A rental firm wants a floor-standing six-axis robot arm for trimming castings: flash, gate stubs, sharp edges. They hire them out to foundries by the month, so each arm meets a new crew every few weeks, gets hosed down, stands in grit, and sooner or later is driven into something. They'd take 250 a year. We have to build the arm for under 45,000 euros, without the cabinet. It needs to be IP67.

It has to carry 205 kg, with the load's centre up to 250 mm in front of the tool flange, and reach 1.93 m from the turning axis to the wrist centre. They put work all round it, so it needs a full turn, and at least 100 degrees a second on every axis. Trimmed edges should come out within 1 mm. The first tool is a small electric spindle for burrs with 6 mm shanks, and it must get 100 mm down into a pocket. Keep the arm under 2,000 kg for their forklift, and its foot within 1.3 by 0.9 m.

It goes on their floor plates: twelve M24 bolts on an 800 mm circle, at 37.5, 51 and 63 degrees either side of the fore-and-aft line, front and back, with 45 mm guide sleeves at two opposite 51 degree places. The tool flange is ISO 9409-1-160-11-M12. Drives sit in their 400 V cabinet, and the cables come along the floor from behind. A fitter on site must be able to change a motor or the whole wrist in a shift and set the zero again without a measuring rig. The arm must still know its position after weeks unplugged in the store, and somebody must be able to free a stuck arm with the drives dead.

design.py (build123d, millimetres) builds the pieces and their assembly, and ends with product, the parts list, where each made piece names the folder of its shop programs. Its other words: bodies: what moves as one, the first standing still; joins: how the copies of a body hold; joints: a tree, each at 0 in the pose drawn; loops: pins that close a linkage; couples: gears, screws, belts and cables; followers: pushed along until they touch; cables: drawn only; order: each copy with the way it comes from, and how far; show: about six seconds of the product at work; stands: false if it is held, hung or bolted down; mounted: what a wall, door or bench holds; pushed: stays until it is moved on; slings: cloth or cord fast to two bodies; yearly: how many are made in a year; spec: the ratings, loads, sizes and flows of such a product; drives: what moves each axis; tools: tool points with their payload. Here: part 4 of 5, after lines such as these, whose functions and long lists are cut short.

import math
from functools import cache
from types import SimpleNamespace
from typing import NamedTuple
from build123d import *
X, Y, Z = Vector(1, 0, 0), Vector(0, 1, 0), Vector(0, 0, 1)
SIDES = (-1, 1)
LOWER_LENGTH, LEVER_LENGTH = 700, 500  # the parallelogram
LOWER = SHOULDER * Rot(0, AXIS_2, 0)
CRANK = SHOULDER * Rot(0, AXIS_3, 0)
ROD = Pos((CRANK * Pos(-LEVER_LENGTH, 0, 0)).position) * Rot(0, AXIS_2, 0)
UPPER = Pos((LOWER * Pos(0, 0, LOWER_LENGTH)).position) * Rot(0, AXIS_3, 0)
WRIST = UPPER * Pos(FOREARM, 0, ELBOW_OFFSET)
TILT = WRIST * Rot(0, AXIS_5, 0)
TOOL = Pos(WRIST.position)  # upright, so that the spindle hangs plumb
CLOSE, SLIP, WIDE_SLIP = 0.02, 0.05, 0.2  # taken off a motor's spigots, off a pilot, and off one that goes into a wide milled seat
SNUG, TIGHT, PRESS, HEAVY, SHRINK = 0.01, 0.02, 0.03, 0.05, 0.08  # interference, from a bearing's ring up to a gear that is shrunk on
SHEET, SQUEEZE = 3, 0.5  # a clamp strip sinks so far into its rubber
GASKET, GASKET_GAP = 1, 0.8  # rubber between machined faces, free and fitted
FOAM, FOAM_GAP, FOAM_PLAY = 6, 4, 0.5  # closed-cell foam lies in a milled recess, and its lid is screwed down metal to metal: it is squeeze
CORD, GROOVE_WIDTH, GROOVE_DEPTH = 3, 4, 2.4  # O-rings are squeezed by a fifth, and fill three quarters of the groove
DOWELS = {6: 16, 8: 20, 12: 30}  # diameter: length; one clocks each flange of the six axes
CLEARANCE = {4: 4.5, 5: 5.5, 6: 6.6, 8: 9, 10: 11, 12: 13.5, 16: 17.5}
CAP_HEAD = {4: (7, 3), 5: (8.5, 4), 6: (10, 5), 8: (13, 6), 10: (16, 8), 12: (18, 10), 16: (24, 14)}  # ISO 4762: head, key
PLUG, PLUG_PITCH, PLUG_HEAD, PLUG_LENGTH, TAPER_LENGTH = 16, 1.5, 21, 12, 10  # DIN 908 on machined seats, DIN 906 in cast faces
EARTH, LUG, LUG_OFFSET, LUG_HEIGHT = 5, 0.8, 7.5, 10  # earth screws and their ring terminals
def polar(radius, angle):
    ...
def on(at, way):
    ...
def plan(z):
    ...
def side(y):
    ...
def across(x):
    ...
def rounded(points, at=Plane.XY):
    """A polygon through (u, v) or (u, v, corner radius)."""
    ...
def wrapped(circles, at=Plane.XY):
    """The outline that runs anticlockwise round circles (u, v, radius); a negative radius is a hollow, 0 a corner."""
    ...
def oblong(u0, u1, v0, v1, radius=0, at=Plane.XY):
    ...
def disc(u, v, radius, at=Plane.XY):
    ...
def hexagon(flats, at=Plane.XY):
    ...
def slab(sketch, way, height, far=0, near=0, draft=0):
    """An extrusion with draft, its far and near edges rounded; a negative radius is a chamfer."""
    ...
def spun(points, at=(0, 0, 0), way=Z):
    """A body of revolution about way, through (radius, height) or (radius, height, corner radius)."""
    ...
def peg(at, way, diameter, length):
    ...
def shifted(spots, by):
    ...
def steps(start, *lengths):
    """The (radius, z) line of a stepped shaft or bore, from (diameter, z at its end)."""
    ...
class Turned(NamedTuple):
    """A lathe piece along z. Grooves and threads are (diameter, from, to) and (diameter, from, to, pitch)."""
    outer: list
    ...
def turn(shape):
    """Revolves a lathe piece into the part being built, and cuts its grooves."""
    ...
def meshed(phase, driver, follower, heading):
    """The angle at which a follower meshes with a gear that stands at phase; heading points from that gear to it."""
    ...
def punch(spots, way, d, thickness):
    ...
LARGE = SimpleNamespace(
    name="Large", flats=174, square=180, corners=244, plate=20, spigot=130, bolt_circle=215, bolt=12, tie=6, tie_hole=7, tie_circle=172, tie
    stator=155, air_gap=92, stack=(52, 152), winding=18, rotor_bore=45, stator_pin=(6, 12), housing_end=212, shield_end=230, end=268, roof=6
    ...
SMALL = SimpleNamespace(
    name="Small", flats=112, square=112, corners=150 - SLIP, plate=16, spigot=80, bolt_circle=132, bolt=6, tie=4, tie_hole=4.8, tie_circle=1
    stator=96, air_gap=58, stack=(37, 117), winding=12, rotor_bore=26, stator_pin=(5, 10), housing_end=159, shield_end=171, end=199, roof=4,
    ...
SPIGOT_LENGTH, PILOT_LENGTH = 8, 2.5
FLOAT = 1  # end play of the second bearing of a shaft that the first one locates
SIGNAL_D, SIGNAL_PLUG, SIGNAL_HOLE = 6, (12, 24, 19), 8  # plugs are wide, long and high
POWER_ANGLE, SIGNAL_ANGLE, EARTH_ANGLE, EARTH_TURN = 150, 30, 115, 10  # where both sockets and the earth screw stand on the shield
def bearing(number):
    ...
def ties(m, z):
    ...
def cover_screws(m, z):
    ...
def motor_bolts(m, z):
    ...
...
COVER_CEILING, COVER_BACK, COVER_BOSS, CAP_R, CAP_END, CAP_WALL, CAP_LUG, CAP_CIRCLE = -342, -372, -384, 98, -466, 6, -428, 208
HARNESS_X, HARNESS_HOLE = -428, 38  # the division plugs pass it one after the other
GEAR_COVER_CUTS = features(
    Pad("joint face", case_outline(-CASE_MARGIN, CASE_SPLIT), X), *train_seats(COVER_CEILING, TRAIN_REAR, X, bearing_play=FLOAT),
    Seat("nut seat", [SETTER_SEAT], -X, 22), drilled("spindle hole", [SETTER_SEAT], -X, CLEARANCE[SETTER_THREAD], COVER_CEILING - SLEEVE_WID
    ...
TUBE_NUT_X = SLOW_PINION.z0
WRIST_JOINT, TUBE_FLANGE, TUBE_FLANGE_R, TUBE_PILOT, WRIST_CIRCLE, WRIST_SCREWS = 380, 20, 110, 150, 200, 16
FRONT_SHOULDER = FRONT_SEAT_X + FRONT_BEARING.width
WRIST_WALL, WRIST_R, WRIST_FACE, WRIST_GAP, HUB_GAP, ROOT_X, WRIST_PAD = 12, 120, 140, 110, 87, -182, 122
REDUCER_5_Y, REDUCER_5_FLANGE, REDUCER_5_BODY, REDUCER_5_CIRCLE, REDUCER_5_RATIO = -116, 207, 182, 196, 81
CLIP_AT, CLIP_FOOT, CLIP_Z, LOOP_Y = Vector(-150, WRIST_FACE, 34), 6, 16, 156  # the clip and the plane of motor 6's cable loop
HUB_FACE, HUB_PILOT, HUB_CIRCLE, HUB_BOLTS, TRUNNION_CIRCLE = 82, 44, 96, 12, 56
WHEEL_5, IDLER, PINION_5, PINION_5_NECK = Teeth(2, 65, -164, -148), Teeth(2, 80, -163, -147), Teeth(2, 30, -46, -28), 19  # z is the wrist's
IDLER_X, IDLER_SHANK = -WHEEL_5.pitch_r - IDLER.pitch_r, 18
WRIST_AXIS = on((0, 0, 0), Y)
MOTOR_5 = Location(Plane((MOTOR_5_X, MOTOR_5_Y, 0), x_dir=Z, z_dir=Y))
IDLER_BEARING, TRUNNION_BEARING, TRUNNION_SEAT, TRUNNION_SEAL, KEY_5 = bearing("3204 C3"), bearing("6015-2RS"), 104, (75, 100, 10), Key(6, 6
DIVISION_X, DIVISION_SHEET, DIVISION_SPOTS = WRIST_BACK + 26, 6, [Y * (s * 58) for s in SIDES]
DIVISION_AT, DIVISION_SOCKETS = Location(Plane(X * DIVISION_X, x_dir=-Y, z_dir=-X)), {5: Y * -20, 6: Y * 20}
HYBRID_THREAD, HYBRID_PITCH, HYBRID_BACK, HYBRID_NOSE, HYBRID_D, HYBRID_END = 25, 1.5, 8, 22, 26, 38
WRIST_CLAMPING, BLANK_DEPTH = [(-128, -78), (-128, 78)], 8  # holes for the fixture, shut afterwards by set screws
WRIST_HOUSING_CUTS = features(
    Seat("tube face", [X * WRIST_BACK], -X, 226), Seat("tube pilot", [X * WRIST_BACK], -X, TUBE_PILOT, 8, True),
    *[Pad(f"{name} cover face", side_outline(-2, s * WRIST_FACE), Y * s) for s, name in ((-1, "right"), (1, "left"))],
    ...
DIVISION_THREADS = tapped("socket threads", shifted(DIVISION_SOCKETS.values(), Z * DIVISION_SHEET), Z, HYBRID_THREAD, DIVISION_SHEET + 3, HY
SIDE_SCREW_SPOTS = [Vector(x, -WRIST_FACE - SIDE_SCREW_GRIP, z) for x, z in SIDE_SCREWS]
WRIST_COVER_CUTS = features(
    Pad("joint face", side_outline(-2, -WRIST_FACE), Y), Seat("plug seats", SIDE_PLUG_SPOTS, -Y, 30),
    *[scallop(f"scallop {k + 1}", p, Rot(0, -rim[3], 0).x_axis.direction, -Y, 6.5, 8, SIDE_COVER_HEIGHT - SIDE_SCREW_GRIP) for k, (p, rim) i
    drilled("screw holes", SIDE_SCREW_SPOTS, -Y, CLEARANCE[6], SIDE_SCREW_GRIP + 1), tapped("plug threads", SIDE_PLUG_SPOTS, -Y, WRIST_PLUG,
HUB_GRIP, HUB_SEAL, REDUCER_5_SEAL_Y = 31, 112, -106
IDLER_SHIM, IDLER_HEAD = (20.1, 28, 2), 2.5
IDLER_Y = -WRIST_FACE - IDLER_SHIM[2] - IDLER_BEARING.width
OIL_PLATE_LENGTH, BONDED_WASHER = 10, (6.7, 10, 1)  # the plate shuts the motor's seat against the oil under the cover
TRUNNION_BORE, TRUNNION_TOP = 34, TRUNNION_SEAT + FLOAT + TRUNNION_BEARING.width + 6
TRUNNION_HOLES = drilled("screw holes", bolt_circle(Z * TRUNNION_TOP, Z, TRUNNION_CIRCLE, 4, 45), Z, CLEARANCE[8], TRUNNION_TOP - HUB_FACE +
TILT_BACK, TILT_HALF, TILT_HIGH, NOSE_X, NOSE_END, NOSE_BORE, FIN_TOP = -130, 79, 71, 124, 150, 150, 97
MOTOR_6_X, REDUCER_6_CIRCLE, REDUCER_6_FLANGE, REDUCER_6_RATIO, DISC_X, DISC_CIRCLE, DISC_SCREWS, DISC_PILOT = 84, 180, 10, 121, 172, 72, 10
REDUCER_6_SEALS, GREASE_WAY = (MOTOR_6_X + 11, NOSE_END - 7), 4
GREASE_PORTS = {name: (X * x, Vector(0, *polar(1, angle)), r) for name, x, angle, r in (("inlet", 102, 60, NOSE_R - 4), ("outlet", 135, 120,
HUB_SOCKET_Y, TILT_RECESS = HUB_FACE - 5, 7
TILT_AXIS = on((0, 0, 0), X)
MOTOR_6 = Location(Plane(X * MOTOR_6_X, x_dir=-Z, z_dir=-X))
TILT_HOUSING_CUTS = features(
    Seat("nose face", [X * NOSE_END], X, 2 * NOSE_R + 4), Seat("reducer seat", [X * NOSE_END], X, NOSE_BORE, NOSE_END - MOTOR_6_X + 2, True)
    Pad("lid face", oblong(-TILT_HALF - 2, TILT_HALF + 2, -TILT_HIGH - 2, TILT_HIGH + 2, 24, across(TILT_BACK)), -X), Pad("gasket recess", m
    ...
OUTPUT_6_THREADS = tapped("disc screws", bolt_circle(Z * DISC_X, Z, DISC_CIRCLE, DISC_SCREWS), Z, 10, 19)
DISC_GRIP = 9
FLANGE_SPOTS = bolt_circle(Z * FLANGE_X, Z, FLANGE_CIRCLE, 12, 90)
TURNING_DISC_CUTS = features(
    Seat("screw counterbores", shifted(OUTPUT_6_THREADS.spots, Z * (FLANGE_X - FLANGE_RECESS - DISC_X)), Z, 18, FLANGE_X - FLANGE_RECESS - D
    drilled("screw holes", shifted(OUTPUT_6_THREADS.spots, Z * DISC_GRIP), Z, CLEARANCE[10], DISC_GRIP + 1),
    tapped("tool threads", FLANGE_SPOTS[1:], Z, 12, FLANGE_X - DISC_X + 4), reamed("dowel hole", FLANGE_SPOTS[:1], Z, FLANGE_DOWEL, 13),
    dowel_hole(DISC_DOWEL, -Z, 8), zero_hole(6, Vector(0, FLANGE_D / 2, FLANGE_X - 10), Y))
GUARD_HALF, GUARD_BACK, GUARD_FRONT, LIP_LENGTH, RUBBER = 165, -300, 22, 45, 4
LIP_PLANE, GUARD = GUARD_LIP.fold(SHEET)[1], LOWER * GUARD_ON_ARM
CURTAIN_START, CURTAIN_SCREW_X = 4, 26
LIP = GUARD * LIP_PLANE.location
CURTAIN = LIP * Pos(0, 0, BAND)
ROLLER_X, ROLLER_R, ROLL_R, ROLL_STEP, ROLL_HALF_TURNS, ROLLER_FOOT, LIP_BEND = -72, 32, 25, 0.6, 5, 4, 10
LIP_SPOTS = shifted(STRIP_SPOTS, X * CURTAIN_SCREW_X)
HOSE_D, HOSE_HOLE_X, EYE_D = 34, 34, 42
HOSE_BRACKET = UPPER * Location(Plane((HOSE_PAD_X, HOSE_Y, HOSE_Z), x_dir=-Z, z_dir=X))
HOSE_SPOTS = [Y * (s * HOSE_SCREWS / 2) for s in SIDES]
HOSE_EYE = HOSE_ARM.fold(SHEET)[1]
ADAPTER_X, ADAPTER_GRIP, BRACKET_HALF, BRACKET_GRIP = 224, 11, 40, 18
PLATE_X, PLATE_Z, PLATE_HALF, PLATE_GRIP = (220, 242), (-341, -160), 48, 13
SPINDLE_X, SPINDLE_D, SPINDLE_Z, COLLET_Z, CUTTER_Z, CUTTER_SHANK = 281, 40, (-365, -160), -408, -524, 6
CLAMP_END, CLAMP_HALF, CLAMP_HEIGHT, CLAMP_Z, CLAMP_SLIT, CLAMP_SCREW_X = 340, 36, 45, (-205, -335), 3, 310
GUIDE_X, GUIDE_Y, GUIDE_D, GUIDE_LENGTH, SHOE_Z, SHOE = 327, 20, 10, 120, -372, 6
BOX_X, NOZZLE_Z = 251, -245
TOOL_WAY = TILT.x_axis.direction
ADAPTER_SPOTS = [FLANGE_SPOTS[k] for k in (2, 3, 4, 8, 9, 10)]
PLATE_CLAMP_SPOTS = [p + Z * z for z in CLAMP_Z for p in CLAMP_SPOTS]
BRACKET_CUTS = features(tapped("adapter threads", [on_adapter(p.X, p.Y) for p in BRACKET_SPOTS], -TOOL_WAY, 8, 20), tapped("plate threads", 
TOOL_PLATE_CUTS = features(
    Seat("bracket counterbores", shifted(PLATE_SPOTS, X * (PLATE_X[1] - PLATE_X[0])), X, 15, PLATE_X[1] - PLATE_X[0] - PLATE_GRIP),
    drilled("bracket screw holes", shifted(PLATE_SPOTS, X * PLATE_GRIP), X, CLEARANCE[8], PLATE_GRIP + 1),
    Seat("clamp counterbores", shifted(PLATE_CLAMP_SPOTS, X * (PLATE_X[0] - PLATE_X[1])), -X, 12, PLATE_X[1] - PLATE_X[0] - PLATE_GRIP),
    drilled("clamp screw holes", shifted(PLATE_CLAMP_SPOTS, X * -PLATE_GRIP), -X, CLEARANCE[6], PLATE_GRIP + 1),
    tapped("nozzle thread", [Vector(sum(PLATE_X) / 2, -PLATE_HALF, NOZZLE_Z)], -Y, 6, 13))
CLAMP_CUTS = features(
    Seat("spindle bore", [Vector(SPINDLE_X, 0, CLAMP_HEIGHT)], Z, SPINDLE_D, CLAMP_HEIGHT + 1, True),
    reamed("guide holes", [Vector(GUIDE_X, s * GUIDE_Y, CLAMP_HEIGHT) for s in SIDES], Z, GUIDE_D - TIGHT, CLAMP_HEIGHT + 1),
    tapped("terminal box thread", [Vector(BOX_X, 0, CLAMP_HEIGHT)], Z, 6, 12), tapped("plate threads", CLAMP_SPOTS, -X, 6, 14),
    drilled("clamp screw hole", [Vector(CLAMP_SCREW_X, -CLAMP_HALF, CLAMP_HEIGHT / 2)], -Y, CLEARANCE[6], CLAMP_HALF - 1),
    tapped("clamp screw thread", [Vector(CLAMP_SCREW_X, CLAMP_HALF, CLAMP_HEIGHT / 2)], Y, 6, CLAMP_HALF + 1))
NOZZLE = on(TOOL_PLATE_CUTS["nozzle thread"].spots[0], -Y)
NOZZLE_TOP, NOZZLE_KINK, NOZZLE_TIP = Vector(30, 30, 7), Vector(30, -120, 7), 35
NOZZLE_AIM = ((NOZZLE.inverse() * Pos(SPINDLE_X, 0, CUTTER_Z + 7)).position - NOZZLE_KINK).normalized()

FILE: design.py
def make_air_nozzle():
    """Its tip is bent toward the middle of the burr."""
    stem = (NOZZLE_TOP - NOZZLE_KINK).length
    with BuildPart() as part:
        extrude(oblong(-10, 40, -14, 14, 3), 14)
        add(spun([(0, 0), (6.5, 0), (6.5, 90), (5, 94), (5, stem), (0, stem)], NOZZLE_TOP, -Y))
        add(spun([(0, -4), (6, -4, 3), (6, 4, 2), (4.5, 6), (2, NOZZLE_TIP), (0, NOZZLE_TIP)], NOZZLE_KINK, NOZZLE_AIM))
        add([peg(NOZZLE_TOP + Y, -Y, 2, stem + 2), peg(NOZZLE_KINK - NOZZLE_AIM, NOZZLE_AIM, 1.8, NOZZLE_TIP + 2)], mode=Mode.SUBTRACT)
        punch([Z * 0], -Z, CLEARANCE[6], 14)
    return part.part


# ---------------------------------------------------------------- standard parts
@cache
def make_cap_screw(d, length):
    head, key = CAP_HEAD[d]
    with BuildPart() as part:
        revolve(rounded([(0, -length), (d / 2 - 0.5, -length), (d / 2, 0.5 - length), (d / 2, 0), (head / 2, 0), (head / 2, 0.9 * d), (head / 2 - 0.1 * d, d), (0, d)], Plane.XZ), Axis.Z)
        extrude(hexagon(key, plan(d)), -0.55 * d, mode=Mode.SUBTRACT)
    return part.part


@cache
def make_button_screw(length):
    """ISO 7380, M6."""
    with BuildPart() as part:
        revolve(rounded([(0, -length), (2.5, -length), (3, 0.5 - length), (3, 0), (5.25, 0), (5.25, 1), (3.6, 2.7), (2.4, 3.3), (0, 3.3)], Plane.XZ), Axis.Z)
        extrude(hexagon(4, plan(3.3)), -2, mode=Mode.SUBTRACT)
    return part.part


def make_dowel(d, length):
    return make_turned(Turned(steps(0, (d, length)), edge=d / 10))


def make_plug(d, length, head=0):
    """A screw plug with a collar, or without one a taper plug or set screw."""
    with BuildPart() as part:
        turn(Turned(steps(-length, (d, 0), *[(head, 3)] * bool(head)), edge=0.6))
        extrude(hexagon(d / 2, plan(3 * bool(head))), -0.39 * d, mode=Mode.SUBTRACT)
    return part.part


def make_curtain_nut():
    """ISO 7040, M6."""
    with BuildPart() as part:
        extrude(hexagon(10), 5.2)
        add(spun([(0, 5.2), (4.7, 5.2), (4, 7), (0, 7)]))
        punch([Z * 0], -Z, 6, 7)
    return part.part


def make_sealing_nut():
    with BuildPart() as part:
        extrude(hexagon(13), SETTER_NUT)
        add(peg(Z * 0, Z, 17, 2))
        punch([Z * 0], -Z, SETTER_THREAD, SETTER_NUT)
    return part.part


def make_earth_lug():
    with BuildPart() as part:
        extrude(wrapped([(0, 0, 5), (LUG_OFFSET, 0, 2.5)]), LUG)
        add(peg(X * LUG_OFFSET, Z, 4.5, LUG_HEIGHT))
        punch([Z * 0], -Z, EARTH + 0.3, LUG)
    return part.part


def make_buffer(d, height, stud, length):
    return make_turned(Turned(steps(-length, (stud, 0), (d, height)), edge=d / 16))


def make_back_buffer():
    length, width, height = BACK_BUFFER
    with BuildPart() as part:
        add(slab(oblong(-length / 2, length / 2, -width / 2, width / 2, 5), Z, height, far=-3))
        punch(BACK_BUFFER_SPOTS, -Z, CLEARANCE[10], BACK_BUFFER_PLATE)
        add([peg(p + Z * BACK_BUFFER_PLATE, Z, 18, height) for p in BACK_BUFFER_SPOTS], mode=Mode.SUBTRACT)
    return part.part


def make_drain_coupling():
    """An oil coupling under its dust cap, which hangs on a strap."""
    with BuildPart() as part:
        turn(Turned(steps(-PLUG_LENGTH, (PLUG, 0), (PLUG_HEAD, 16), (30, 38)), edge=1))
        extrude(wrapped([(0, -70, 7), (0, 0, 13)], plan(16)) - wrapped([(0, -70, 3), (0, -24, 4)], plan(16)), 3)
    return part.part


def make_insert(hole, oversize, length, ways):
    """A rubber plug with a collar, whose wall is squeezed by a tenth in its hole; ways are (x, y, diameter) of its cables."""
    with BuildPart() as part:
        turn(Turned(steps(-length, (hole + oversize, 0), (hole + 4, 1.5)), edge=0.5))
        add([peg((x, y, 2), -Z, d, length + 3) for x, y, d in ways], mode=Mode.SUBTRACT)
    return part.part


def make_o_ring(bore, cord):
    with BuildPart() as part:
        Torus((bore + cord) / 2, cord / 2)
    return part.part


def make_lip_seal(bore, outside, width):
    r, depth = bore / 2, (outside + SHRINK - bore) / 2
    with BuildPart() as part:
        revolve(rounded([(r + 0.8, 0), (r + depth, 0), (r + depth, width), (r + 0.75 * depth, width), (r + 0.75 * depth, 0.3 * width), (r + 0.35 * depth, 0.3 * width),
                         (r + 0.35 * depth, 0.9 * width), (r, 0.9 * width), (r, 0.55 * width)], Plane.XZ), Axis.Z)
    return part.part


def make_lock_nut(thread, outside, width):
    with BuildPart() as part:
        turn(Turned([(outside / 2 - 4, 0), (outside / 2, 3), (outside / 2, width)], steps(0, (thread, width))))
        extrude([Rot(0, 0, 90 * k) * oblong(outside / 2 - 3, outside, -4, 4) for k in range(4)], width, mode=Mode.SUBTRACT)
    return part.part


def rolling_row(b, play):
    """The row of balls or rollers, swept round; a tapered row has its small end at z = 0."""
    middle, size = (b.bore + b.outside) / 4, min((b.outside - b.bore) * 0.145, b.width * 0.4) + play
    if "ball" in b.kind:
        return disc(middle, b.width / 2, size, Plane.XZ)
    lean, end = (b.outside - b.bore) * 0.04 * ("tapered" in b.kind), b.width * 0.14 - play
    size *= 0.8
    return rounded([(middle - size - lean, end), (middle + size - lean, end), (middle + size + lean, b.width - end), (middle - size + lean, b.width - end)], Plane.XZ)


def make_outer_ring(b):
    with BuildPart() as part:
        turn(Turned(steps(0, (b.outside, b.width)), steps(0, (b.outside - (b.outside - b.bore) * 0.36, b.width)), edge=0.3))
        revolve(rolling_row(b, 0), Axis.Z)
    return part.part


def make_inner_ring(b):
    with BuildPart() as part:
        turn(Turned(steps(0, (b.bore + (b.outside - b.bore) * 0.36, b.width)), steps(0, (b.bore, b.width)), edge=0.3))
        revolve(rolling_row(b, 0.04), Axis.Z, mode=Mode.SUBTRACT)
        if b.number.startswith("NJ"):  # it has one rib, at z = 0
            revolve(Pos(0, 0, b.width / 2) * rolling_row(b, 0.04), Axis.Z, mode=Mode.SUBTRACT)
    return part.part


# ---------------------------------------------------------------- where each copy stands, and on which body
FOREARM_AXIS = UPPER * ARM_AXIS
SHOULDER_DRIVES = (("lower arm", DRIVE_2, LOWER), ("crank", DRIVE_3, CRANK))
SLOW_PHASE = meshed(0, TUBE_GEAR, SLOW_PINION, TRAIN_HEADINGS[0])
FAST_PHASE = meshed(SLOW_PHASE, SLOW_WHEEL, FAST_PINION, TRAIN_HEADINGS[1])
IDLER_PHASE = meshed(0, WHEEL_5, IDLER, 180)
SLOW, FAST = FOREARM_AXIS * Pos(SLOW_AT) * Rot(0, 0, SLOW_PHASE), FOREARM_AXIS * Pos(FAST_AT) * Rot(0, 0, FAST_PHASE)
WRIST_Y, IDLER_AXIS, FLANGE_AXIS = WRIST * WRIST_AXIS, WRIST * WRIST_AXIS * Pos(IDLER_X, 0, 0), TILT * TILT_AXIS
HERE = Location()
MOTORS = {  # axis: size, body, place, the angle at which the shaft stands
    1: (LARGE, "frame", MOTOR_1, meshed(0, CENTRE_GEAR, PINION_1, MOTOR_1_ANGLE) - MOTOR_1_ANGLE), 2: (LARGE, "frame", MOTOR_2, 0), 3: (LARGE, "frame", MOTOR_3, 0),
    4: (SMALL, "upper arm", UPPER * MOTOR_4, meshed(FAST_PHASE, FAST_WHEEL, PINION_4, TRAIN_HEADINGS[2])),
    5: (SMALL, "forearm", WRIST * MOTOR_5, meshed(IDLER_PHASE, IDLER, PINION_5, 180) + 90), 6: (SMALL, "tilt", TILT * MOTOR_6, 0)}
ROTORS = {axis: place * Rot(0, 0, phase) for axis, (m, body, place, phase) in MOTORS.items()}
PINIONS = {1: "Axis 1 pinion", 2: "Shoulder input gear", 3: "Shoulder input gear", 4: "Axis 4 pinion", 5: "Axis 5 pinion", 6: "Axis 6 input gear"}
FORKS = (("Crank pin", "crank", "Crank", CRANK, CRANK_FORK), ("Lever pin", "upper arm", "Arm housing", UPPER, LEVER_HALF))
EARS = [LOWER * on(Z * LOWER_LENGTH, Y * s) for s in SIDES]
LID, PLATE, HARNESS_PLATE = Pos(0, 0, LID_Z), PANEL.location, LOWER * ARM_BACK.location
BRIDGE, SLEEVE = Pos(0, 0, PLATE_TOP + BRIDGE_SPACER), FOREARM_AXIS * Pos(SLEEVE_AT) * Rot(0, 0, TRAIN_HEADINGS[1])
OVER = Rot(180, 0, 0)  # a lip seal's open side, at +z, faces the oil
BRAKE_BOARD_AT, MEASURING_BOARD_AT = PLATE * Pos(BRAKE_BOARD_X, 0, -BRAKE_SPACER - BOARD_THICKNESS), Pos(*BOARD_AT, BOX_FLOOR + BOARD_SPACER)
PLACES, SCREWS, RINGS, O_RINGS, JOINS = {}, {}, {}, {}, []


def place(name, body, *locations):
    """Enters copies of a piece, and gives their names."""
    known = PLACES.setdefault(name, [])
    known += [(body, location) for location in locations]
    return [f"{name}-{k + 1}" for k in range(len(known) - len(locations), len(known))]


def screws(name, size, length, body, frame, spots, way, grip=0, button=False):
    """Enters screws whose heads bear grip above spots."""
    SCREWS[name] = size, length, button
    return place(name, body, *[frame * on(spot + way * grip, way) for spot in spots])


def screws_into(name, length, body, frame, holes, grip, button=False):
    return screws(name, holes.size, length, body, frame, holes.spots, holes.way, grip, button)


def press(*pairs):
    JOINS.extend([a, b, "press"] for a, b in zip(pairs[::2], pairs[1::2]))


def glue(*pairs):
    JOINS.extend([a, b, "glue"] for a, b in zip(pairs[::2], pairs[1::2]))


def rings(name, b, location, housing, shaft):
    """Enters a bearing between two (body, copy), and gives the names of its rings."""
    RINGS[name] = b
    outer, inner = place(f"{name} outer ring", housing[0], location) + place(f"{name} inner ring", shaft[0], location)
    press(outer, housing[1], inner, shaft[1])
    return [outer, inner]


def where(copy):
    name, number = copy.rsplit("-", 1)
    return PLACES[name][int(number) - 1][1]


def put(copies, way=None, travel=60):
    """A step of the assembly; without a way, each copy comes along its own z."""
    if way is not None:
        return [{"put": copies, "from": list(way), "travel": travel}]
    ways = {}
    for copy in copies:
        ways.setdefault(tuple(round(v, 6) for v in where(copy).z_axis.direction), []).append(copy)
    return [{"put": alike, "from": list(way), "travel": travel} for way, alike in ways.items()]


def driven(copies):
    return put(copies, travel=SCREWS[copies[0].rsplit("-", 1)[0]][1] + 3)


def first(copies):
    return [{"put": copies}]


def group(name, work, way, travel):
    return [{"group": name, "steps": work}, {"put": [f"@{name}"], "from": list(way), "travel": travel}]


def up(location):
    return location.z_axis.direction


def face_ring(name, bore, body, face, cord=CORD):
    """Lays an O-ring in its groove; face lies on the joint, with z toward the piece that squeezes the ring."""
    O_RINGS[name] = bore, cord
    return put(place(name, body, face * Pos(0, 0, -0.3 * cord)), travel=20)


def spigot_ring(name, seat, body, location, spigot):
    """Draws an O-ring into the groove of a spigot."""
    O_RINGS[name] = seat - 2 * CORD, CORD
    ring = place(name, body, location)
    press(*ring, spigot)  # it is stretched into its groove
    return [{"put": ring, "in_place": "opened"}]


def earthed(body, frame, thread, angle):
    """A ring terminal under a screw of its own."""
    return put(place("Earth lug", body, frame * Pos(thread.spots[0]) * Rot(0, 0, angle)), travel=15) + driven(screws_into("Earth screw", 10, body, frame, thread, LUG))


def clocked(body, frame, cuts, owner):
    """Presses a flange's dowel in to half its length."""
    hole = cuts["clocking dowel"]
    d = round(hole.size)
    pin = place(f"Clocking dowel {d}", body, frame * on(hole.spots[0] - hole.way * DOWELS[d] / 2, hole.way))
    press(*pin, owner)
    return put(pin, travel=DOWELS[d])


def gripped(name, body, location, wall):
    """A split rubber insert, closed round its cables and pushed into its hole."""
    insert = place(name, body, location)
    press(*insert, wall)
    return put(insert, travel=20)


# ---------------------------------------------------------------- assembly, step by step
def build_motor(axis):
    """The steps that build a motor, stacked up from the flange. The drive bearing is pressed onto the bare shaft, and goes into the flange with it, under a sleeve on its outer ring.
    The pinion is pressed in while the shaft's bare tail stands on the anvil, so no bearing takes that force."""
    m, body, at, _ = MOTORS[axis]
    rotor, turning, back, top = f"rotor {axis}", ROTORS[axis], up(at), m.shield_end + PILOT_LENGTH
    fixed = lambda name, offset=HERE: place(f"{m.name} {name}", body, at * offset)
    moving = lambda name, offset=HERE: place(f"{m.name} {name}", rotor, turning * offset)
    flange, housing, shield, shaft = fixed("motor flange"), fixed("motor housing"), fixed("motor shield"), moving("motor shaft")
    core, brake, resolver = fixed("stator") + moving("rotor"), fixed("brake") + moving("brake hub") + moving("brake disc"), fixed("resolver") + moving("resolver rotor")
    seal, pinion = fixed("shaft seal", Pos(0, 0, m.seal[2] - SPIGOT_LENGTH) * OVER), place(PINIONS[axis], rotor, turning)
    pin = moving("pinion pin", on((-pin_length(m) / 2, 0, m.pin_z), X))
    power, signal = fixed("motor connector", on_shield(m, POWER_ANGLE)), place("Resolver connector", body, at * on_shield(m, SIGNAL_ANGLE))
    press(*power, *shield, *signal, *shield, *seal, *flange, core[1], *shaft, brake[1], *shaft, resolver[1], *shaft, *pinion, *shaft, *pin, *shaft)
    stator_pin = fixed("stator pin", on(stator_pin_hole(m).spots[0] + Y * m.stator_pin[1], -Y))
    press(core[0], *housing, *stator_pin, *housing)
    glue(resolver[0], *shield)  # it carries no torque
    drive = rings(f"{m.name} drive bearing", bearing(m.drive_bearing), at * Pos(0, 0, m.drive_z), (body, *flange), (rotor, *shaft))
    tail = rings(f"{m.name} tail bearing", bearing(m.tail_bearing), at * Pos(0, 0, m.tail_z), (body, *shield), (rotor, *shaft))
    work = first(flange) + put(seal, -back) + group(f"shaft {axis}", first(shaft) + put(drive, -back), back, 70) + put(pinion, -back, 50) + put(pin, travel=m.nose + 5)
    work += group(f"housing {axis}", first(housing) + put(stator_pin, travel=20), back, m.end) + put(core, back, m.end) + put(brake, back, 100) + put(tail, back, 70) + put(shield, back, 70)
    work += driven(screws_into(f"{m.name} brake screw", m.brake_screw[1], body, at, brake_threads(m), top - m.tail_z))
    work += driven(screws(f"{m.name} tie bolt", m.tie, m.tie_length, body, at, ties(m, m.shield_end - m.tie - 0.5), Z))
    work += put(resolver, back, 40) + earthed(body, at, motor_shield_cuts(m)["earth thread"], EARTH_TURN) + put(power + signal, back, 30)
    return work + spigot_ring(f"{m.name} O-ring", m.spigot, body, at * Pos(0, 0, -SPIGOT_LENGTH / 2), *flange)


def on_shield(m, angle):
    return Rot(0, 0, angle) * Pos(m.lead_r, 0, m.shield_end + PILOT_LENGTH)


def fit_motor(axis, travel):
    """The motors are screwed on from behind, but for motor 5, which hangs in its seat and is screwed from the front.
    Then the harness is plugged in and the cover goes on. Motor 6 lies in a sealed room, and its leads sweep in through the bare notch."""
    m, body, at, _ = MOTORS[axis]
    work = group(f"motor {axis}", build_motor(axis), up(at) * (-1 if axis == 5 else 1), travel)
    if axis == 5:
        plate = first(place("Oil plate", body, at)) + spigot_ring("Wrist O-ring", SMALL.corners + SLIP, body, at * Pos(0, 0, -OIL_PLATE_LENGTH / 2), "Oil plate-1")
        spots = motor_bolts(m, -OIL_PLATE_LENGTH)
        work += group("oil plate", plate, -up(at), 50) + put(place("Bonded washer", body, *[at * on(p, -Z) for p in spots]), travel=20)
        work += driven(screws("Oil plate screw", m.bolt, 35, body, at, spots, -Z, BONDED_WASHER[2]))
    else:
        work += driven(screws(f"{m.name} motor screw", m.bolt, 40 if m is LARGE else 25, body, at, motor_bolts(m, m.plate), Z))
    if axis < 6:
        work += put(place("Motor gland" if m is LARGE else "Motor grommet", body, at), up(at), 100)
    work += put(place(f"{m.name} motor cover", body, at), up(at), 100)
    return work + driven(screws(f"{m.name} cover screw", m.tie, m.cover_screw, body, at, cover_screws(m, m.end - m.tie - 0.5), Z))


def screwed_in(name, body, frame, holes, sunk=0):
    """Plugs or buffers in tapped holes."""
    return put(place(name, body, *[frame * on(p - holes.way * sunk, holes.way) for p in holes.spots]), travel=22 + sunk)


def grommet(body, location, sheet):
    ring = place("Eye grommet", body, location)
    press(*ring, sheet)  # it is folded into the hole, and its lips spring out
    return put(ring, travel=15)


def build_base():
    work = first(place("Base", "base", HERE))
    dowel = place("Stop pin dowel", "base", STOP * on(X * -32.5, X))
    entry = place("Cable entry", "base", HERE)
    press(*dowel, "Base-1", *entry, "Base-1")
    work.append({"put": entry, "path": [list(X * (LID_X[0] - LID_X[1]) / 2), list(Z * BOX_TOP)]})  # through the middle of the lid's opening
    work += put(place("Stop pin", "stop pin", STOP * Rot(-STOP_LEAN, 0, 0)), travel=110) + put(dowel, travel=75) + earthed("base", HERE, BASE_CUTS["earth thread"], 180)
    spacers = BASE_CUTS["board threads"].spots
    work += put(place("Board spacer", "base", *[Pos(p) for p in spacers]), Z, 15) + put(place("Measurement board", "base", MEASURING_BOARD_AT), Z, 200)
    work += driven(screws("Board screw", 4, 8, "base", HERE, spacers, Z, BOARD_SPACER + BOARD_THICKNESS))
    work += put(place("Battery", "base", Pos(*BATTERY_AT, BOX_FLOOR)), Z, 200) + driven(screws_into("Board screw", 8, "base", HERE, BASE_CUTS["battery threads"], 3))
    out, spacers = up(PLATE), shifted(BRAKE_SPOTS, X * BRAKE_BOARD_X)
    board, buttons = place("Brake release board", "base", BRAKE_BOARD_AT), place("Brake button", "base", *[BRAKE_BOARD_AT * Pos(p + Z * BOARD_THICKNESS) for p in BUTTON_SPOTS])
    JOINS.extend([button, *board, "solder"] for button in buttons)
    panel = first(place("Connector plate", "base", PLATE))
    for name, s in SOCKETS.items():
        at = PLATE * Pos(s.x, 0, PANEL_SHEET)
        panel += put(place(name, "base", at), out, 30) + driven(screws("Socket screw", 4, 10, "base", at, socket_spots(s), Z, SOCKET_FLANGE))
    seals = [step for p in BUTTON_SPOTS for step in face_ring("Button O-ring", BUTTON_D, "base", PLATE * Pos(p + X * BRAKE_BOARD_X), BUTTON_CORD)]
    panel += put(place("Board spacer", "base", *[PLATE * on(p, -Z) for p in spacers]), -out, 15) + group("brake board", first(board) + put(buttons, out, 25) + seals, -out, 30)
    panel += put(place("Button nut", "base", *[PLATE * Pos(p + Vector(BRAKE_BOARD_X, 0, PANEL_SHEET)) for p in BUTTON_SPOTS]), out, 15)
    panel += driven(screws("Board screw", 4, 8, "base", PLATE, spacers, -Z, BRAKE_SPACER + BOARD_THICKNESS))
    work += put(place("Connector gasket", "base", PLATE * Pos(0, 0, -FOAM_GAP)), out) + group("connector plate", panel, out, 140)
    work += driven(screws_into("Lid screw", 16, "base", HERE, BASE_CUTS["connector plate threads"], PANEL_SHEET, True))
    work += put(place("Lid gasket", "base", LID * Pos(0, 0, -FOAM_GAP)), Z) + put(place("Base lid", "base", LID), Z)
    return work + driven(screws_into("Sheet screw", 12, "base", HERE, BASE_CUTS["lid threads"], SHEET, True))


def build_axis_1():
    unit = first(place("Axis 1 carrier", "base", HERE) + place("Axis 1 case", "frame", HERE) + place("Centre gear", "centre gear", HERE))
    unit += face_ring("Axis 1 O-ring", RING_SEAL, "frame", Pos(0, 0, RING_TOP)) + screwed_in("Oil plug", "frame", HERE, DRAIN_1)
    frame = first(place("Frame", "frame", HERE)) + clocked("frame", HERE, FRAME_CUTS, "Frame-1") + group("axis 1 reducer", unit, -Z, 140)
    frame += driven(screws_into("Ring screw", 55, "frame", HERE, FRAME_CUTS["reducer threads"], RING_FLANGE))
    work = clocked("base", HERE, BASE_CUTS, "Base-1") + group("frame", frame, Z, 120) + driven(screws_into("Base bolt", 60, "base", HERE, CARRIER_1_THREADS, NECK_TOP - NECK_UNDER))
    seal, tube, cap = place("Cable tube seal", "frame", Pos(0, 0, PLATE_TOP + 3) * OVER), place("Cable tube", "base", HERE), place("Ear cap", "frame", on((EAR[0], EAR_END, EAR[1]), -Y))
    press(*seal, "Frame-1", *tube, "Axis 1 carrier-1", *cap, "Frame-1")
    work += put(seal, Z, 30) + put(tube, Z, 310) + put(cap, -Y, 20) + fit_motor(1, 120) + screwed_in("Taper plug", "frame", HERE, FRAME_CUTS["oil plug"])
    work += screwed_in("Bridge spacer", "frame", HERE, FRAME_CUTS["bridge threads"]) + put(place("Harness bridge", "frame", BRIDGE), Z, 20)
    work += driven(screws("Bridge screw", 8, 16, "frame", BRIDGE, BRIDGE_SPOTS, Z, SHEET)) + gripped("Bridge insert", "frame", BRIDGE * Pos(0, 0, SHEET), "Harness bridge-1")
    work += gripped("Plate insert", "frame", BRIDGE * POST_EYE, "Harness bridge-1")
    work += put(place("Back buffer", "frame", BACK_STOP), travel=40) + driven(screws_into("Buffer screw", 25, "frame", HERE, FRAME_CUTS["back buffer threads"], BACK_BUFFER_PLATE))
    return work + screwed_in("Front buffer", "frame", HERE, FRAME_CUTS["front buffer threads"])


def build_shoulder():
    arm = first(place("Lower arm", "lower arm", LOWER))
    inner, outer = (rings("Crank bearing", CRANK_BEARING, LOWER * on(Y * y, Y), ("lower arm", "Lower arm-1"), ("crank", "Crank-1")) for y in (JOURNAL_END - CRANK_BEARING.width, FOOT_Y))
    spacer = place("Crank bearing spacer", "lower arm", LOWER * on(Y * (FOOT_Y + CRANK_BEARING.width), Y))
    # The bearings are pressed onto the journal while the crank lies on the anvil; the arm's foot is warmed, so that their outer rings slide in.
    arm += group("crank", first(place("Crank", "crank", CRANK)) + put(outer, Y, 90) + put(spacer, Y, 70) + put(inner, Y), -Y, 90)
    arm += group("harness plate", first(place("Harness plate", "lower arm", HARNESS_PLATE)) + gripped("Plate insert", "lower arm", HARNESS_PLATE * Pos(0, 0, SHEET), "Harness plate-1"), up(HARNESS_PLATE), 20)
    arm += driven(screws_into("Sheet screw", 12, "lower arm", LOWER, LOWER_ARM_CUTS["harness plate threads"], SHEET, True))
    work = group("lower arm", arm + build_rod() + fit_rod_pin(*FORKS[0]) + screwed_in("Large buffer", "lower arm", LOWER, LOWER_ARM_CUTS["buffer threads"]), up(LOWER), 500)
    work += clocked("lower arm", LOWER, LOWER_ARM_CUTS, "Lower arm-1") + clocked("crank", CRANK, CRANK_CUTS, "Crank-1")
    for axis, s, (body, drive, link) in zip((2, 3), (1, -1), SHOULDER_DRIVES):
        unit = first(place("Shoulder reducer case", "frame", drive) + place("Shoulder reducer output", body, link * on(Y * (s * CHEEK_FACE), Y * s)))
        for name, bore in zip(("Outer", "Inner"), OUTPUT_SEALS):
            unit += face_ring(f"{name} output O-ring", bore, body, link * on(Y * (s * OUTPUT_Y), -Y * s))
        work += group(f"axis {axis} reducer", unit, Y * s, 130) + driven(screws_into("Output bolt", 100, body, link, output_threads(s), OUTPUT_GRIP))
        work += face_ring("Cover O-ring", CASE_SEAL, "frame", drive * Pos(0, 0, REDUCER_2_FLANGE))
        work += put(place("Shoulder cover", "frame", drive), Y * s) + driven(screws("Shoulder cover screw", 12, 50, "frame", drive, cover_circle(COVER_SCALLOP), Z))
        work += screwed_in("Oil plug", "frame", drive, SHOULDER_COVER_CUTS["plug threads"]) + screwed_in("Drain coupling", "frame", drive, SHOULDER_COVER_CUTS["drain thread"]) + fit_motor(axis, 110)
    return work

def build_upper_arm():
    ahead, housing, tube = up(FOREARM_AXIS), ("upper arm", "Arm housing-1"), ("forearm", "Arm tube-1")
    along = lambda x, frame=FOREARM_AXIS: frame * Pos(0, 0, x)
    work = first(place("Arm housing", "upper arm", UPPER))
    front_seal, rear_seal = place("Front tube seal", "upper arm", along(FRONT_SHOULDER + 8 + FRONT_SEAL[2]) * OVER), place("Rear tube seal", "upper arm", along(COVER_CEILING - REAR_SEAL[2]))
    dowels = place("Cover dowel", "upper arm", *[UPPER * on(p + X * CASE_DOWEL_LENGTH / 2, -X) for p in CASE_DOWELS])
    front_sleeve, rear_sleeve = place("Eccentric sleeve", "upper arm", along(CASE_FLOOR + SLEEVE_WIDTH, SLEEVE) * OVER, along(COVER_CEILING - SLEEVE_WIDTH, SLEEVE))
    press(*front_seal, "Arm housing-1", *rear_seal, "Gear cover-1", "Tube gear-1", "Arm tube-1", dowels[0], "Arm housing-1", dowels[1], "Arm housing-1")
    work += put(rings("Front tube bearing", FRONT_BEARING, along(FRONT_SEAT_X), housing, tube), ahead, 90) + put(front_seal, ahead)
    work += group("arm tube", first(place("Arm tube", "forearm", FOREARM_AXIS)) + put(place("Tube key", "forearm", FOREARM_AXIS), Y, 20), ahead, 530)
    work += put(place("Preload ring", "forearm", along(REAR_SEAT_X)), -ahead, 160) + put(rings("Rear tube bearing", REAR_BEARING, along(REAR_SEAT_X) * OVER, housing, tube), -ahead, 160)
    fast_front, fast_rear, slow_front, slow_rear = (
        rings(f"{name} shaft bearing", b, shoulder, ("upper arm", seat), (f"{name.lower()} shaft", f"{name} shaft-1"))
        for name, at, b, seats in (("Fast", FAST, FAST_BEARING, ("Arm housing-1", "Gear cover-1")), ("Slow", SLOW, SLOW_BEARING, (front_sleeve, rear_sleeve)))
        for shoulder, seat in zip((along(TRAIN_FRONT, at), along(TRAIN_REAR, at) * OVER), seats))
    # The slow shaft's roller bearings come apart: their outer rings are pressed into the sleeves, and their inner rings onto the bare shaft.
    work += group("front sleeve", first([front_sleeve]) + put(slow_front[:1], -ahead, 30), -ahead, 90)
    work += put(place("Tube gear", "forearm", FOREARM_AXIS), -ahead, 130) + put(place("Tube nut", "forearm", along(TUBE_NUT_X) * OVER), -ahead, 80)
    for name, at, end, bearings in (("Fast", FAST, 1, put(fast_front, ahead, 30)), ("Slow", SLOW, -1, put(slow_front[1:], ahead, 30) + put(slow_rear[1:], -ahead, 30))):
        body = f"{name.lower()} shaft"
        shaft, key, wheel = (place(f"{name} {part}", body, at) for part in ("shaft", "key", "wheel"))
        press(*wheel, *shaft)
        work += group(body, first(shaft) + put(key, at.x_axis.direction, 15) + put(wheel, ahead * end) + bearings, -ahead, 120)
    work += put(place("Setting spindle", "upper arm", SLEEVE), -ahead, 130)
    work += put(fast_rear, -ahead, 30)  # the slow wheel can't pass it, so it is warmed, and slides on last
    work += group("rear sleeve", first([rear_sleeve]) + put(slow_rear[:1], ahead, 30), -ahead, 50) + put(dowels, -ahead, 20) + group("gear cover", first(place("Gear cover", "upper arm", UPPER)) + put(rear_seal, ahead), -ahead, 70)
    work += driven(screws_into("Gear cover screw", 40, "upper arm", UPPER, ARM_HOUSING_CUTS["cover threads"], CASE_GRIP))
    work += put(place("Setting nut", "upper arm", along(COVER_BACK, SLEEVE) * OVER), travel=22)  # it is tightened once the play is set
    cap = first(place("Rear cap", "upper arm", UPPER)) + gripped("Harness insert", "upper arm", UPPER * on(arm_at(HARNESS_X, 0, 1.5 - CAP_R), -Z), "Rear cap-1")
    work += group("rear cap", cap, -ahead, 60) + driven(screws_into("Rear cap screw", 60, "upper arm", UPPER, GEAR_COVER_CUTS["cap threads"], COVER_BOSS - CAP_LUG))
    work += screwed_in("Taper plug", "upper arm", UPPER, ARM_HOUSING_CUTS["oil plug"]) + screwed_in("Taper plug", "upper arm", UPPER, ARM_HOUSING_CUTS["filler and drain"]) + fit_motor(4, 70)
    work += put(place("Hose bracket", "upper arm", HOSE_BRACKET), ahead) + driven(screws("Sheet screw", 6, 12, "upper arm", HOSE_BRACKET, HOSE_SPOTS, Z, SHEET, True))
    work += grommet("upper arm", HOSE_BRACKET * HOSE_EYE.location * Pos(HOSE_HOLE_X, 0, -SHEET), "Hose bracket-1")
    return group("upper arm", work, up(LOWER), 200)


def build_elbow():
    work = []
    for name, ear in zip(("right", "left"), EARS):
        seal, stub, cap = place("Elbow seal", "lower arm", ear * Pos(0, 0, FORK_HALF + 2)), place("Stub shaft", "upper arm", ear), place("Elbow cap", "lower arm", ear)
        press(*seal, "Lower arm-1", *cap, "Lower arm-1")
        work += put(seal) + put(stub, travel=150) + put(rings("Elbow bearing", ELBOW_BEARING, ear * Pos(0, 0, ELBOW_SEAT_Y), ("lower arm", "Lower arm-1"), ("upper arm", *stub)), up(ear), 70)
        work += put(place("Elbow nut", "upper arm", ear * Pos(0, 0, NUT_Y)), travel=40)
        work += group(f"{name} elbow cap", first(cap) + spigot_ring("Elbow O-ring", ELBOW_BEARING.outside, "lower arm", ear * Pos(0, 0, CAP_RING_Y), *cap), up(ear), 30)
    return work


def build_rod():
    rod = first(place("Parallel rod", "rod", ROD))
    for pin, body, _, frame, _ in FORKS:
        eye = frame * on(X * -LEVER_LENGTH, -Y)
        covers, thrust = place("Eye cover", "rod", eye * OVER, eye), place("Thrust ring", body, eye * OVER, eye)
        press(covers[0], "Parallel rod-1", covers[1], "Parallel rod-1")
        rod += put(covers[:1], Y, 20) + put(thrust[:1], -Y, 70) + put(rings("Rod bearing", ROD_BEARING, eye * Pos(0, 0, -ROD_BEARING.width / 2), ("rod", "Parallel rod-1"), (body, f"{pin}-1")), -Y)
        rod += put(thrust[1:], -Y, 20) + put(covers[1:], -Y, 20)
    return group("rod", rod, up(ROD), 160)


def fit_rod_pin(name, body, link, frame, half):
    eye = frame * on(X * -LEVER_LENGTH, -Y)
    pin = place(name, body, eye)
    press(*pin, f"{link}-1")
    return put(pin, -Y, 2 * half + 5) + driven(screws("Pin lock screw", 6, 16, body, eye, rod_pin_cuts(half)["lock screw hole"].spots, Z))


def build_tilt():
    cuts, work = TILT_HOUSING_CUTS, first(place("Tilt housing", "tilt", TILT))
    unit = first(place("Axis 6 case", "tilt", FLANGE_AXIS) + place("Axis 6 output", "flange", FLANGE_AXIS))
    for x in REDUCER_6_SEALS:
        unit += spigot_ring("Wrist O-ring", NOSE_BORE, "tilt", FLANGE_AXIS * Pos(0, 0, x), "Axis 6 case-1")
    work += group("axis 6 reducer", unit, TOOL_WAY, 80) + driven(screws_into("Axis 6 screw", 25, "tilt", TILT, cuts["reducer threads"], REDUCER_6_FLANGE))
    work += screwed_in("Division socket", "tilt", TILT, cuts["socket thread"]) + fit_motor(6, 290)
    for name in GREASE_PORTS:
        work += screwed_in("Grease plug", "tilt", TILT, cuts[f"grease {name}"], 0.5)
    work += group("turning disc", first(place("Turning disc", "flange", FLANGE_AXIS)) + clocked("flange", FLANGE_AXIS, TURNING_DISC_CUTS, "Turning disc-1"), TOOL_WAY, 60)
    work += driven(screws_into("Disc screw", 25, "flange", FLANGE_AXIS, OUTPUT_6_THREADS, DISC_GRIP))
    work += put(place("Tilt gasket", "tilt", FLANGE_AXIS * Pos(0, 0, TILT_BACK + FOAM_GAP - FOAM)), -TOOL_WAY) + put(place("Tilt lid", "tilt", FLANGE_AXIS * Pos(0, 0, TILT_BACK - SHEET)), -TOOL_WAY)
    return work + driven(screws_into("Sheet screw", 12, "tilt", TILT, cuts["lid threads"], SHEET, True))


def plugged(body, socket):
    plug = place("Division plug", body, where(socket))
    press(*plug, socket)
    return put(plug)


def build_division():
    at = WRIST * DIVISION_AT
    plate = first(place("Division plate", "forearm", at)) + screwed_in("Division socket", "forearm", at, DIVISION_THREADS)
    work = group("division plate", plate, up(at), 60) + driven(screws("Lid screw", 6, 16, "forearm", at, DIVISION_SPOTS, Z, DIVISION_SHEET, True))
    return work + [step for socket in plate[-1]["put"] for step in plugged("forearm", socket)]


def build_wrist():
    ahead, cuts, housing = WRIST.x_axis.direction, WRIST_HOUSING_CUTS, "Wrist housing-1"
    work = first(place("Wrist housing", "forearm", WRIST))
    for name in ("lower", "upper"):
        work += screwed_in("Small buffer", "forearm", WRIST, cuts[f"{name} buffer threads"])
    work += group("tilt", build_tilt(), ahead, 300)
    output = TILT * WRIST_AXIS
    unit = first(place("Axis 5 case", "forearm", WRIST_Y) + place("Axis 5 output", "tilt", output) + place("Axis 5 input shaft", "wheel 5", WRIST_Y))
    unit += spigot_ring("Axis 5 O-ring", REDUCER_5_BODY, "forearm", WRIST_Y * Pos(0, 0, REDUCER_5_SEAL_Y), "Axis 5 case-1") + face_ring("Hub O-ring", HUB_SEAL, "tilt", output * Pos(0, 0, -HUB_FACE))
    work += clocked("tilt", TILT, TILT_HOUSING_CUTS, "Tilt housing-1") + group("axis 5 reducer", unit, -Y, 80)
    work += driven(screws_into("Axis 5 screw", 25, "forearm", WRIST, cuts["reducer threads"], 12)) + driven(screws_into("Hub bolt", 45, "tilt", TILT, TILT_HOUSING_CUTS["axis 5 threads"], HUB_GRIP))
    seal, pin = place("Trunnion seal", "forearm", WRIST_Y * Pos(0, 0, HUB_GAP + 4 + TRUNNION_SEAL[2]) * OVER), place("Idler pin", "forearm", IDLER_AXIS)
    press(*seal, housing, *pin, housing, "Axis 5 wheel-1", "Axis 5 input shaft-1")
    trunnion = first(place("Trunnion", "tilt", output)) + put(rings("Trunnion bearing", TRUNNION_BEARING, WRIST_Y * Pos(0, 0, TRUNNION_SEAT + FLOAT), ("forearm", housing), ("tilt", "Trunnion-1")), -Y, 80)
    work += put(seal, Y) + group("trunnion", trunnion, Y, 70) + driven(screws("Trunnion screw", 8, 60, "tilt", output, TRUNNION_HOLES.spots, Z)) + fit_motor(5, 240)
    work += plugged("tilt", "Division socket-1") + build_division()  # motor 6 is plugged in through the trunnion
    work += gripped("Trunnion insert", "tilt", output * Pos(0, 0, TRUNNION_TOP), "Trunnion-1") + put(place("Cable clip", "forearm", WRIST), Y, 30)
    work += driven(screws_into("Lid screw", 16, "forearm", WRIST, cuts["clip thread"], CLIP_FOOT, True))
    for name in ("right", "left"):
        work += screwed_in("Blanking screw", "forearm", WRIST, cuts[f"{name} clamping threads"], BLANK_DEPTH) + screwed_in("Blanking screw", "forearm", WRIST, cuts[f"{name} equipment threads"], 2)
    work += put(place("Axis 5 key", "wheel 5", WRIST_Y), ahead, 15) + put(place("Axis 5 wheel", "wheel 5", WRIST_Y), -Y, 30)
    idler = first(place("Idler", "idler", IDLER_AXIS * Rot(0, 0, IDLER_PHASE))) + put(rings("Idler bearing", IDLER_BEARING, IDLER_AXIS * Pos(0, 0, IDLER_Y), ("idler", "Idler-1"), ("forearm", *pin)), -Y, 30)
    work += group("idler", idler + put(pin, -Y, 50) + put(place("Idler shim", "forearm", IDLER_AXIS * Pos(0, 0, -WRIST_FACE - IDLER_SHIM[2])), Y, 25), -Y, 50)
    for s, face in zip(SIDES, (WRIST, WRIST * OVER)):
        at = face * Pos(0, -GASKET_GAP, 0)
        work += put(place("Wrist gasket", "forearm", face * side(-WRIST_FACE).location), Y * s) + put(place("Wrist cover", "forearm", at), Y * s)
        work += driven(screws("Wrist cover screw", 6, 25, "forearm", at, SIDE_SCREW_SPOTS, -Y)) + screwed_in("Wrist plug", "forearm", at, WRIST_COVER_CUTS["plug threads"])
    work = group("wrist", work + clocked("forearm", WRIST, cuts, housing), ahead, 40)
    for screw in screws_into("Wrist screw", 40, "forearm", WRIST, cuts["tube threads"], TUBE_FLANGE):  # each is laid in beside the tube's neck
        offset = where(screw).position - WRIST.position
        work.append({"put": [screw], "path": [list(ahead * -42), list((offset - ahead * offset.dot(ahead)) * 0.6)]})
    return work


def build_guards():
    work = put(place("Apron roller", "frame", HERE), -Z, 30) + driven(screws_into("Lid screw", 16, "frame", HERE, FRAME_CUTS["roller threads"], ROLLER_FOOT, True))
    work += put(place("Chip guard", "lower arm", GUARD), LOWER.x_axis.direction, 330) + driven(screws_into("Guard screw", 16, "lower arm", LOWER, LOWER_ARM_CUTS["guard threads"], SHEET))
    for name in ("right", "left"):
        work += driven(screws_into("Sheet screw", 12, "lower arm", LOWER, LOWER_ARM_CUTS[f"{name} guard ear threads"], SHEET, True))
    JOINS.append(["Apron-1", "Apron roller-1", "linked"])
    work.append({"put": place("Apron", "frame", FRONT.location), "in_place": "wound"})  # its end is drawn out of the roller and up to the lip
    work += put(place("Curtain", "curtain", CURTAIN), travel=30) + put(place("Clamp strip", "lower arm", CURTAIN * Pos(CURTAIN_SCREW_X, 0, RUBBER - SQUEEZE)), travel=20)
    work += driven(screws("Plate screw", 6, 20, "lower arm", CURTAIN, LIP_SPOTS, Z, RUBBER - SQUEEZE + SHEET, True))
    return work + put(place("Curtain nut", "lower arm", *[LIP * on(p - Z * SHEET, -Z) for p in LIP_SPOTS]), travel=12)


def build_tool():
    spindle_axis = TOOL * Pos(SPINDLE_X, 0, 0)
    clamps, spindle = place("Spindle clamp", "flange", *[TOOL * Pos(0, 0, z) for z in CLAMP_Z]), place("Spindle body", "flange", spindle_axis) + place("Spindle rotor", "spindle", spindle_axis)
    guides, shoe = place("Guide rod", "flange", *[TOOL * Pos(GUIDE_X, s * GUIDE_Y, SHOE_Z) for s in SIDES]), place("Guard shoe", "flange", TOOL * Pos(0, 0, SHOE_Z))
    cutter_copy, dowel = place("Cutter", "spindle", spindle_axis), place("Flange dowel", "flange", FLANGE_AXIS * Pos(FLANGE_SPOTS[0] - Z * 12))
    JOINS.extend([[clamp, spindle[0], "clamp"] for clamp in clamps])
    press(*dowel, "Tool adapter-1", *[copy for guide in guides for copy in (guide, clamps[1], guide, *shoe)])
    press(*cutter_copy, spindle[1])  # the spindle's collet grips it
    head = first(place("Tool plate", "flange", TOOL)) + put(clamps, X) + driven(screws("Clamp fixing screw", 6, 25, "flange", TOOL, PLATE_CLAMP_SPOTS, -X, PLATE_GRIP))
    holder = first(place("Tool adapter", "flange", FLANGE_AXIS)) + put(place("Tool bracket", "flange", TOOL), TOOL_WAY)
    holder += driven(screws_into("Bracket screw", 35, "flange", TOOL, BRACKET_CUTS["adapter threads"], BRACKET_GRIP)) + put(dowel, -TOOL_WAY, 20)
    work = group("tool holder", holder, TOOL_WAY, 30) + driven(screws("Adapter screw", 12, 30, "flange", FLANGE_AXIS, ADAPTER_SPOTS, Z, ADAPTER_GRIP))
    work += group("tool head", head, X, 30) + driven(screws_into("Tool plate screw", 30, "flange", TOOL, BRACKET_CUTS["plate threads"], PLATE_GRIP)) + put(spindle, -Z, 200)
    work += driven(screws("Clamp screw", 6, 55, "flange", TOOL, [CLAMP_CUTS["clamp screw hole"].spots[0] + Z * z for z in CLAMP_Z], -Y))
    work += put(guides, -Z, 130) + put(shoe, -Z) + put(cutter_copy, -Z, 40) + put(place("Terminal box", "flange", TOOL * Pos(BOX_X, 0, SPINDLE_Z[1])), Z, 15)
    nozzle = TOOL_PLATE_CUTS["nozzle thread"]
    return work + put(place("Air nozzle", "flange", TOOL * NOZZLE), -Y) + driven(screws_into("Clamp fixing screw", 25, "flange", TOOL, nozzle, 14))


ORDER = build_base() + build_axis_1() + build_shoulder() + build_upper_arm() + build_elbow() + fit_rod_pin(*FORKS[1]) + build_wrist() + build_guards() + build_tool()


def copies(name, piece):
    return [location * piece for body, location in PLACES[name]]


def screw_copies(name):
    size, length, button = SCREWS[name]
    return copies(name, make_button_screw(length) if button else make_cap_screw(size, length))


# ---------------------------------------------------------------- harness
LEAD_D, SPINDLE_LEAD_D, AIR_D, AIR_SLOT = 3, 8, 6, (0, 13.6)  # the cores of a winding, brake or resolver are drawn as one lead
TRUNK_SLOTS = {1: ((28, 18), (15, 25)), 2: ((28, -18), (15, -25)), 3: ((-26, -8), (-22, -22)), 4: ((8.5, 0), (4.3, -7.4)), 5: ((-8.5, 0), (-4.3, -7.4)), 6: ((4.3, 7.4), (-4.3, 7.4))}
TOOL_WAYS, TRUNNION_WAY = [(0, 0, SPINDLE_LEAD_D), (*AIR_SLOT, AIR_D)], 7  # the cables pass the trunnion so far off its axis, which leaves room for their bend
RESOLVER_PLUGS = [Vector(-40, 62.5 - 25 * k, 0) for k in range(6)]  # on the measurement board
LINK_PLUG, BATTERY_PLUG, BRAKE_IN_PLUG = Vector(40, -45, 0), Vector(10, -72, 0), Vector(62, -22, 0)
BRAKE_PLUGS = {axis: Vector(20 * axis - 96, -20, 0) for axis in MOTORS}  # on the back of the brake release board


def trunk_ways(*axes):
    """The cables of some motors in the bundle, as (sideways, upward, diameter)."""
    return [(*slot, d) for axis in axes for slot, d in zip(TRUNK_SLOTS[axis], (MOTORS[axis][0].cable, SIGNAL_D))]


def make_harness_insert():
    return make_insert(HARNESS_HOLE, 2, 11, [(-v, -u, d) for u, v, d in trunk_ways(5, 6)])


def make_bridge_insert():
    return make_insert(BRIDGE_HOLE, 2, 11, [(-v, u, d) for u, v, d in TOOL_WAYS + trunk_ways(*MOTORS)])


def make_plate_insert():
    return make_insert(EYE_D, 2, 11, [(u, -v, d) for u, v, d in TOOL_WAYS + trunk_ways(4, 5, 6)])


def make_trunnion_insert():
    return make_insert(TRUNNION_BORE, 1, 11, [(TRUNNION_WAY, shift, d) for shift, d in outlet_ways(SMALL)])


def make_cable_clip():
    """It holds the outer end of motor 6's loop."""
    with BuildPart() as part:
        extrude(oblong(CLIP_AT.X - 8, CLIP_AT.X + 8, CLIP_Z - 11, CLIP_AT.Z + 8, 2, side(WRIST_FACE)), CLIP_FOOT, dir=Y)
        extrude(oblong(CLIP_AT.X - 8, CLIP_AT.X + 8, CLIP_Z - 11, CLIP_Z + 11, 2, side(WRIST_FACE)), LOOP_Y + 7 - WRIST_FACE, dir=Y)
        punch([CLIP_AT], -Y, CLEARANCE[6], CLIP_FOOT)
        add([peg((CLIP_AT.X - 9, LOOP_Y, CLIP_Z - shift), X, d, 18) for shift, d in outlet_ways(SMALL)], mode=Mode.SUBTRACT)
    return part.part


def make_cable_entry():
    """Larger than its cast window, so that it seals there and grips the cables; its nose has a lead-in."""
    with BuildPart() as part:
        extrude(entry_outline(ENTRY_SQUEEZE, LID_X[1]), -BULKHEAD)
        chamfer(part.faces().sort_by(Axis.X)[-1].edges(), ENTRY_SQUEEZE + 0.5)
        extrude(oblong(-ENTRY_HALF[0] - 8, ENTRY_HALF[0] + 8, ENTRY_Z - ENTRY_HALF[1] - 2.5, ENTRY_Z + ENTRY_HALF[1] + 8, 14.5, across(LID_X[1] - BULKHEAD)), -4)
        for y, z, d in TOOL_WAYS + trunk_ways(*MOTORS):
            punch([Vector(LID_X[1], y, ENTRY_Z + z)], X, d, BULKHEAD + 4)
    return part.part


def stations(body, frame, *points):
    return [(body, (frame * Pos(*p)).position) for p in points]


def beside(route, slot):
    """A route moved to a slot (sideways, upward) of its bundle."""
    moved = []
    for k, (body, p) in enumerate(route):
        heading = route[min(k + 1, len(route) - 1)][1] - route[max(k - 1, 0)][1]
        normal = heading.cross(Y).normalized()
        moved.append((body, p + normal.cross(heading).normalized() * slot[0] + normal * slot[1]))
    return moved


def cable(d, route, finish="black rubber"):
    through = []
    for k, (body, p) in enumerate(route):
        legs = [(b[1] - a[1]) for a, b in zip(route[max(k - 1, 0):k + 1], route[max(k - 1, 0) + 1:k + 2])]
        heading = sum((leg / leg.length ** 2 for leg in legs), Vector()).normalized()
        through.append([body, [round(v, 2) for v in p], [round(v, 4) for v in heading]])
    return {"d": d, "finish": finish, "through": through}


def behind_socket(name, x, y=0, reach=60):
    """The start of a cable on a socket's contacts."""
    return stations("base", PLATE, *[(SOCKETS[name].x + x, y, z) for z in (-13, -reach)])

# The harness is gripped at the base's entry, the bridge and its post, the lower arm's plate and the rear cap, so that each axis has its own free length.
POWER_RUN, SOCKET_RUN = stations("base", HERE, (-545, 6, 76)), stations("base", HERE, (-570, -95, 88), (-532, -24, 72))
BOARD_RUN = stations("base", HERE, (-560, 30, 104), (-515, 1, 66))
BASE_RUN = (stations("base", HERE, *[(x, 0, ENTRY_Z) for x in (-484, -466, -446, -425)], (-340, 0, 48), (-150, 0, 50), (-35, 0, 90), (0, 0, 175), (0, 0, 260))
            + stations("frame", BRIDGE, (0, 0, -50), (0, 0, -10), (0, 0, 6)))
# The loop behind the lower arm pays out as axis 2 leans forward, and the wave inside it as the elbow folds.
ARM_RUN = (stations("frame", HERE, (10, 30, 550)) + stations("frame", BRIDGE * POST_EYE, *[(0, 0, z) for z in (20, 5, -9, -20)])
           + stations("frame", HERE, (22, 72, 730), (-20, 80, 820), (-28, 80, 918), (35, 72, 988), (105, 65, 994)) + stations("lower arm", HARNESS_PLATE, *[(0, 0, z) for z in (70, 20, 5, -9, -20)])
           + stations("lower arm", LOWER, (0, 72, 150), (75, 60, 235), (70, -60, 325), (30, 35, 425), (-15, 0, 520)) + stations("upper arm", UPPER, (-105, 0, -25), (-125, 0, 45)))
# In the tube they lie as a helix: it takes the twist of axis 4, and lets the plugs be drawn 150 out when the wrist comes off.
HELIX_R, HELIX_X, HELIX_STEPS = 28, (-900, -640), 12
TUBE_RUN = (stations("upper arm", UPPER, (-185, 0, 88), (-300, 0, 88), (-375, 0, 91), (-418, 0, 112), *[(HARNESS_X, 0, z) for z in (150, 175, 200, 220)], (-412, 0, 265), (-365, 0, 280), (-300, 0, 280), (-80, 0, 280))
            + stations("forearm", WRIST, *[(HELIX_X[0] + (HELIX_X[1] - HELIX_X[0]) * k / HELIX_STEPS, *polar(HELIX_R, 720 * k / HELIX_STEPS)) for k in range(HELIX_STEPS + 1)]))
BRANCHES = {
    1: stations("frame", HERE, (-24, 55, 560), (-36, 125, 575), (-36, 205, 545), (-30, 275, 580), (-28, 290, 670)),
    2: stations("frame", HERE, (45, 52, 562), (105, 90, 535), (165, 120, 487), (240, 165, 484), (269, 215, 526), (272, 275, 538), (280, 400, 505), (297, 520, 545), (300, 550, 630)),
    3: stations("frame", HERE, (45, -52, 562), (125, -95, 560), (205, -135, 525), (266, -200, 536), (272, -275, 538), (280, -400, 505), (297, -520, 545), (300, -550, 630)),
    4: stations("upper arm", UPPER, (-112, 35, 88), (-95, 90, 93), (-65, 165, 95)),
    5: stations("forearm", WRIST, (-410, 22, -16), (-360, 62, -4)),
    6: stations("tilt", TILT, *[(TRUNNION_WAY, y, 0) for y in (TRUNNION_TOP + 3, TRUNNION_TOP, 120, HUB_SOCKET_Y + HYBRID_END)])}
HUB_RUN = stations("tilt", TILT, (0, HUB_SOCKET_Y - HYBRID_BACK, 0), (-4, 64, 0), *[(x, 63, 0) for x in (-14, -20, -78, -84)], (-96, 59, 0))
# Motor 6's cables lie under the left cover as a clock spring of 740 between clip and trunnion. Axis 5 winds it to a mean radius of 58 or unwinds it to 86, and twists nothing.
LOOP_R, LOOP_ANGLES, LOOP_STEPS = (90, 52), (835, 215), 14
LOOP_TURNS = [polar(*(a + (b - a) * k / LOOP_STEPS for a, b in (LOOP_R, LOOP_ANGLES))) for k in range(LOOP_STEPS + 1)]
LOOP_RUN = (stations("forearm", WRIST, (-410, 30, 22), (-340, 80, 28), (-290, 102, 14), (-255, 136, 6), (-205, 154, 12), *[(CLIP_AT.X + x, LOOP_Y, CLIP_Z) for x in (-10, 10)],
                     *[(x, LOOP_Y, z) for x, z in [(-95, 42), *LOOP_TURNS, (-46, -9), (-33, 6)]]) + stations("forearm", TILT, (-14, LOOP_Y, 0), (0, LOOP_Y - 4.5, 0)))
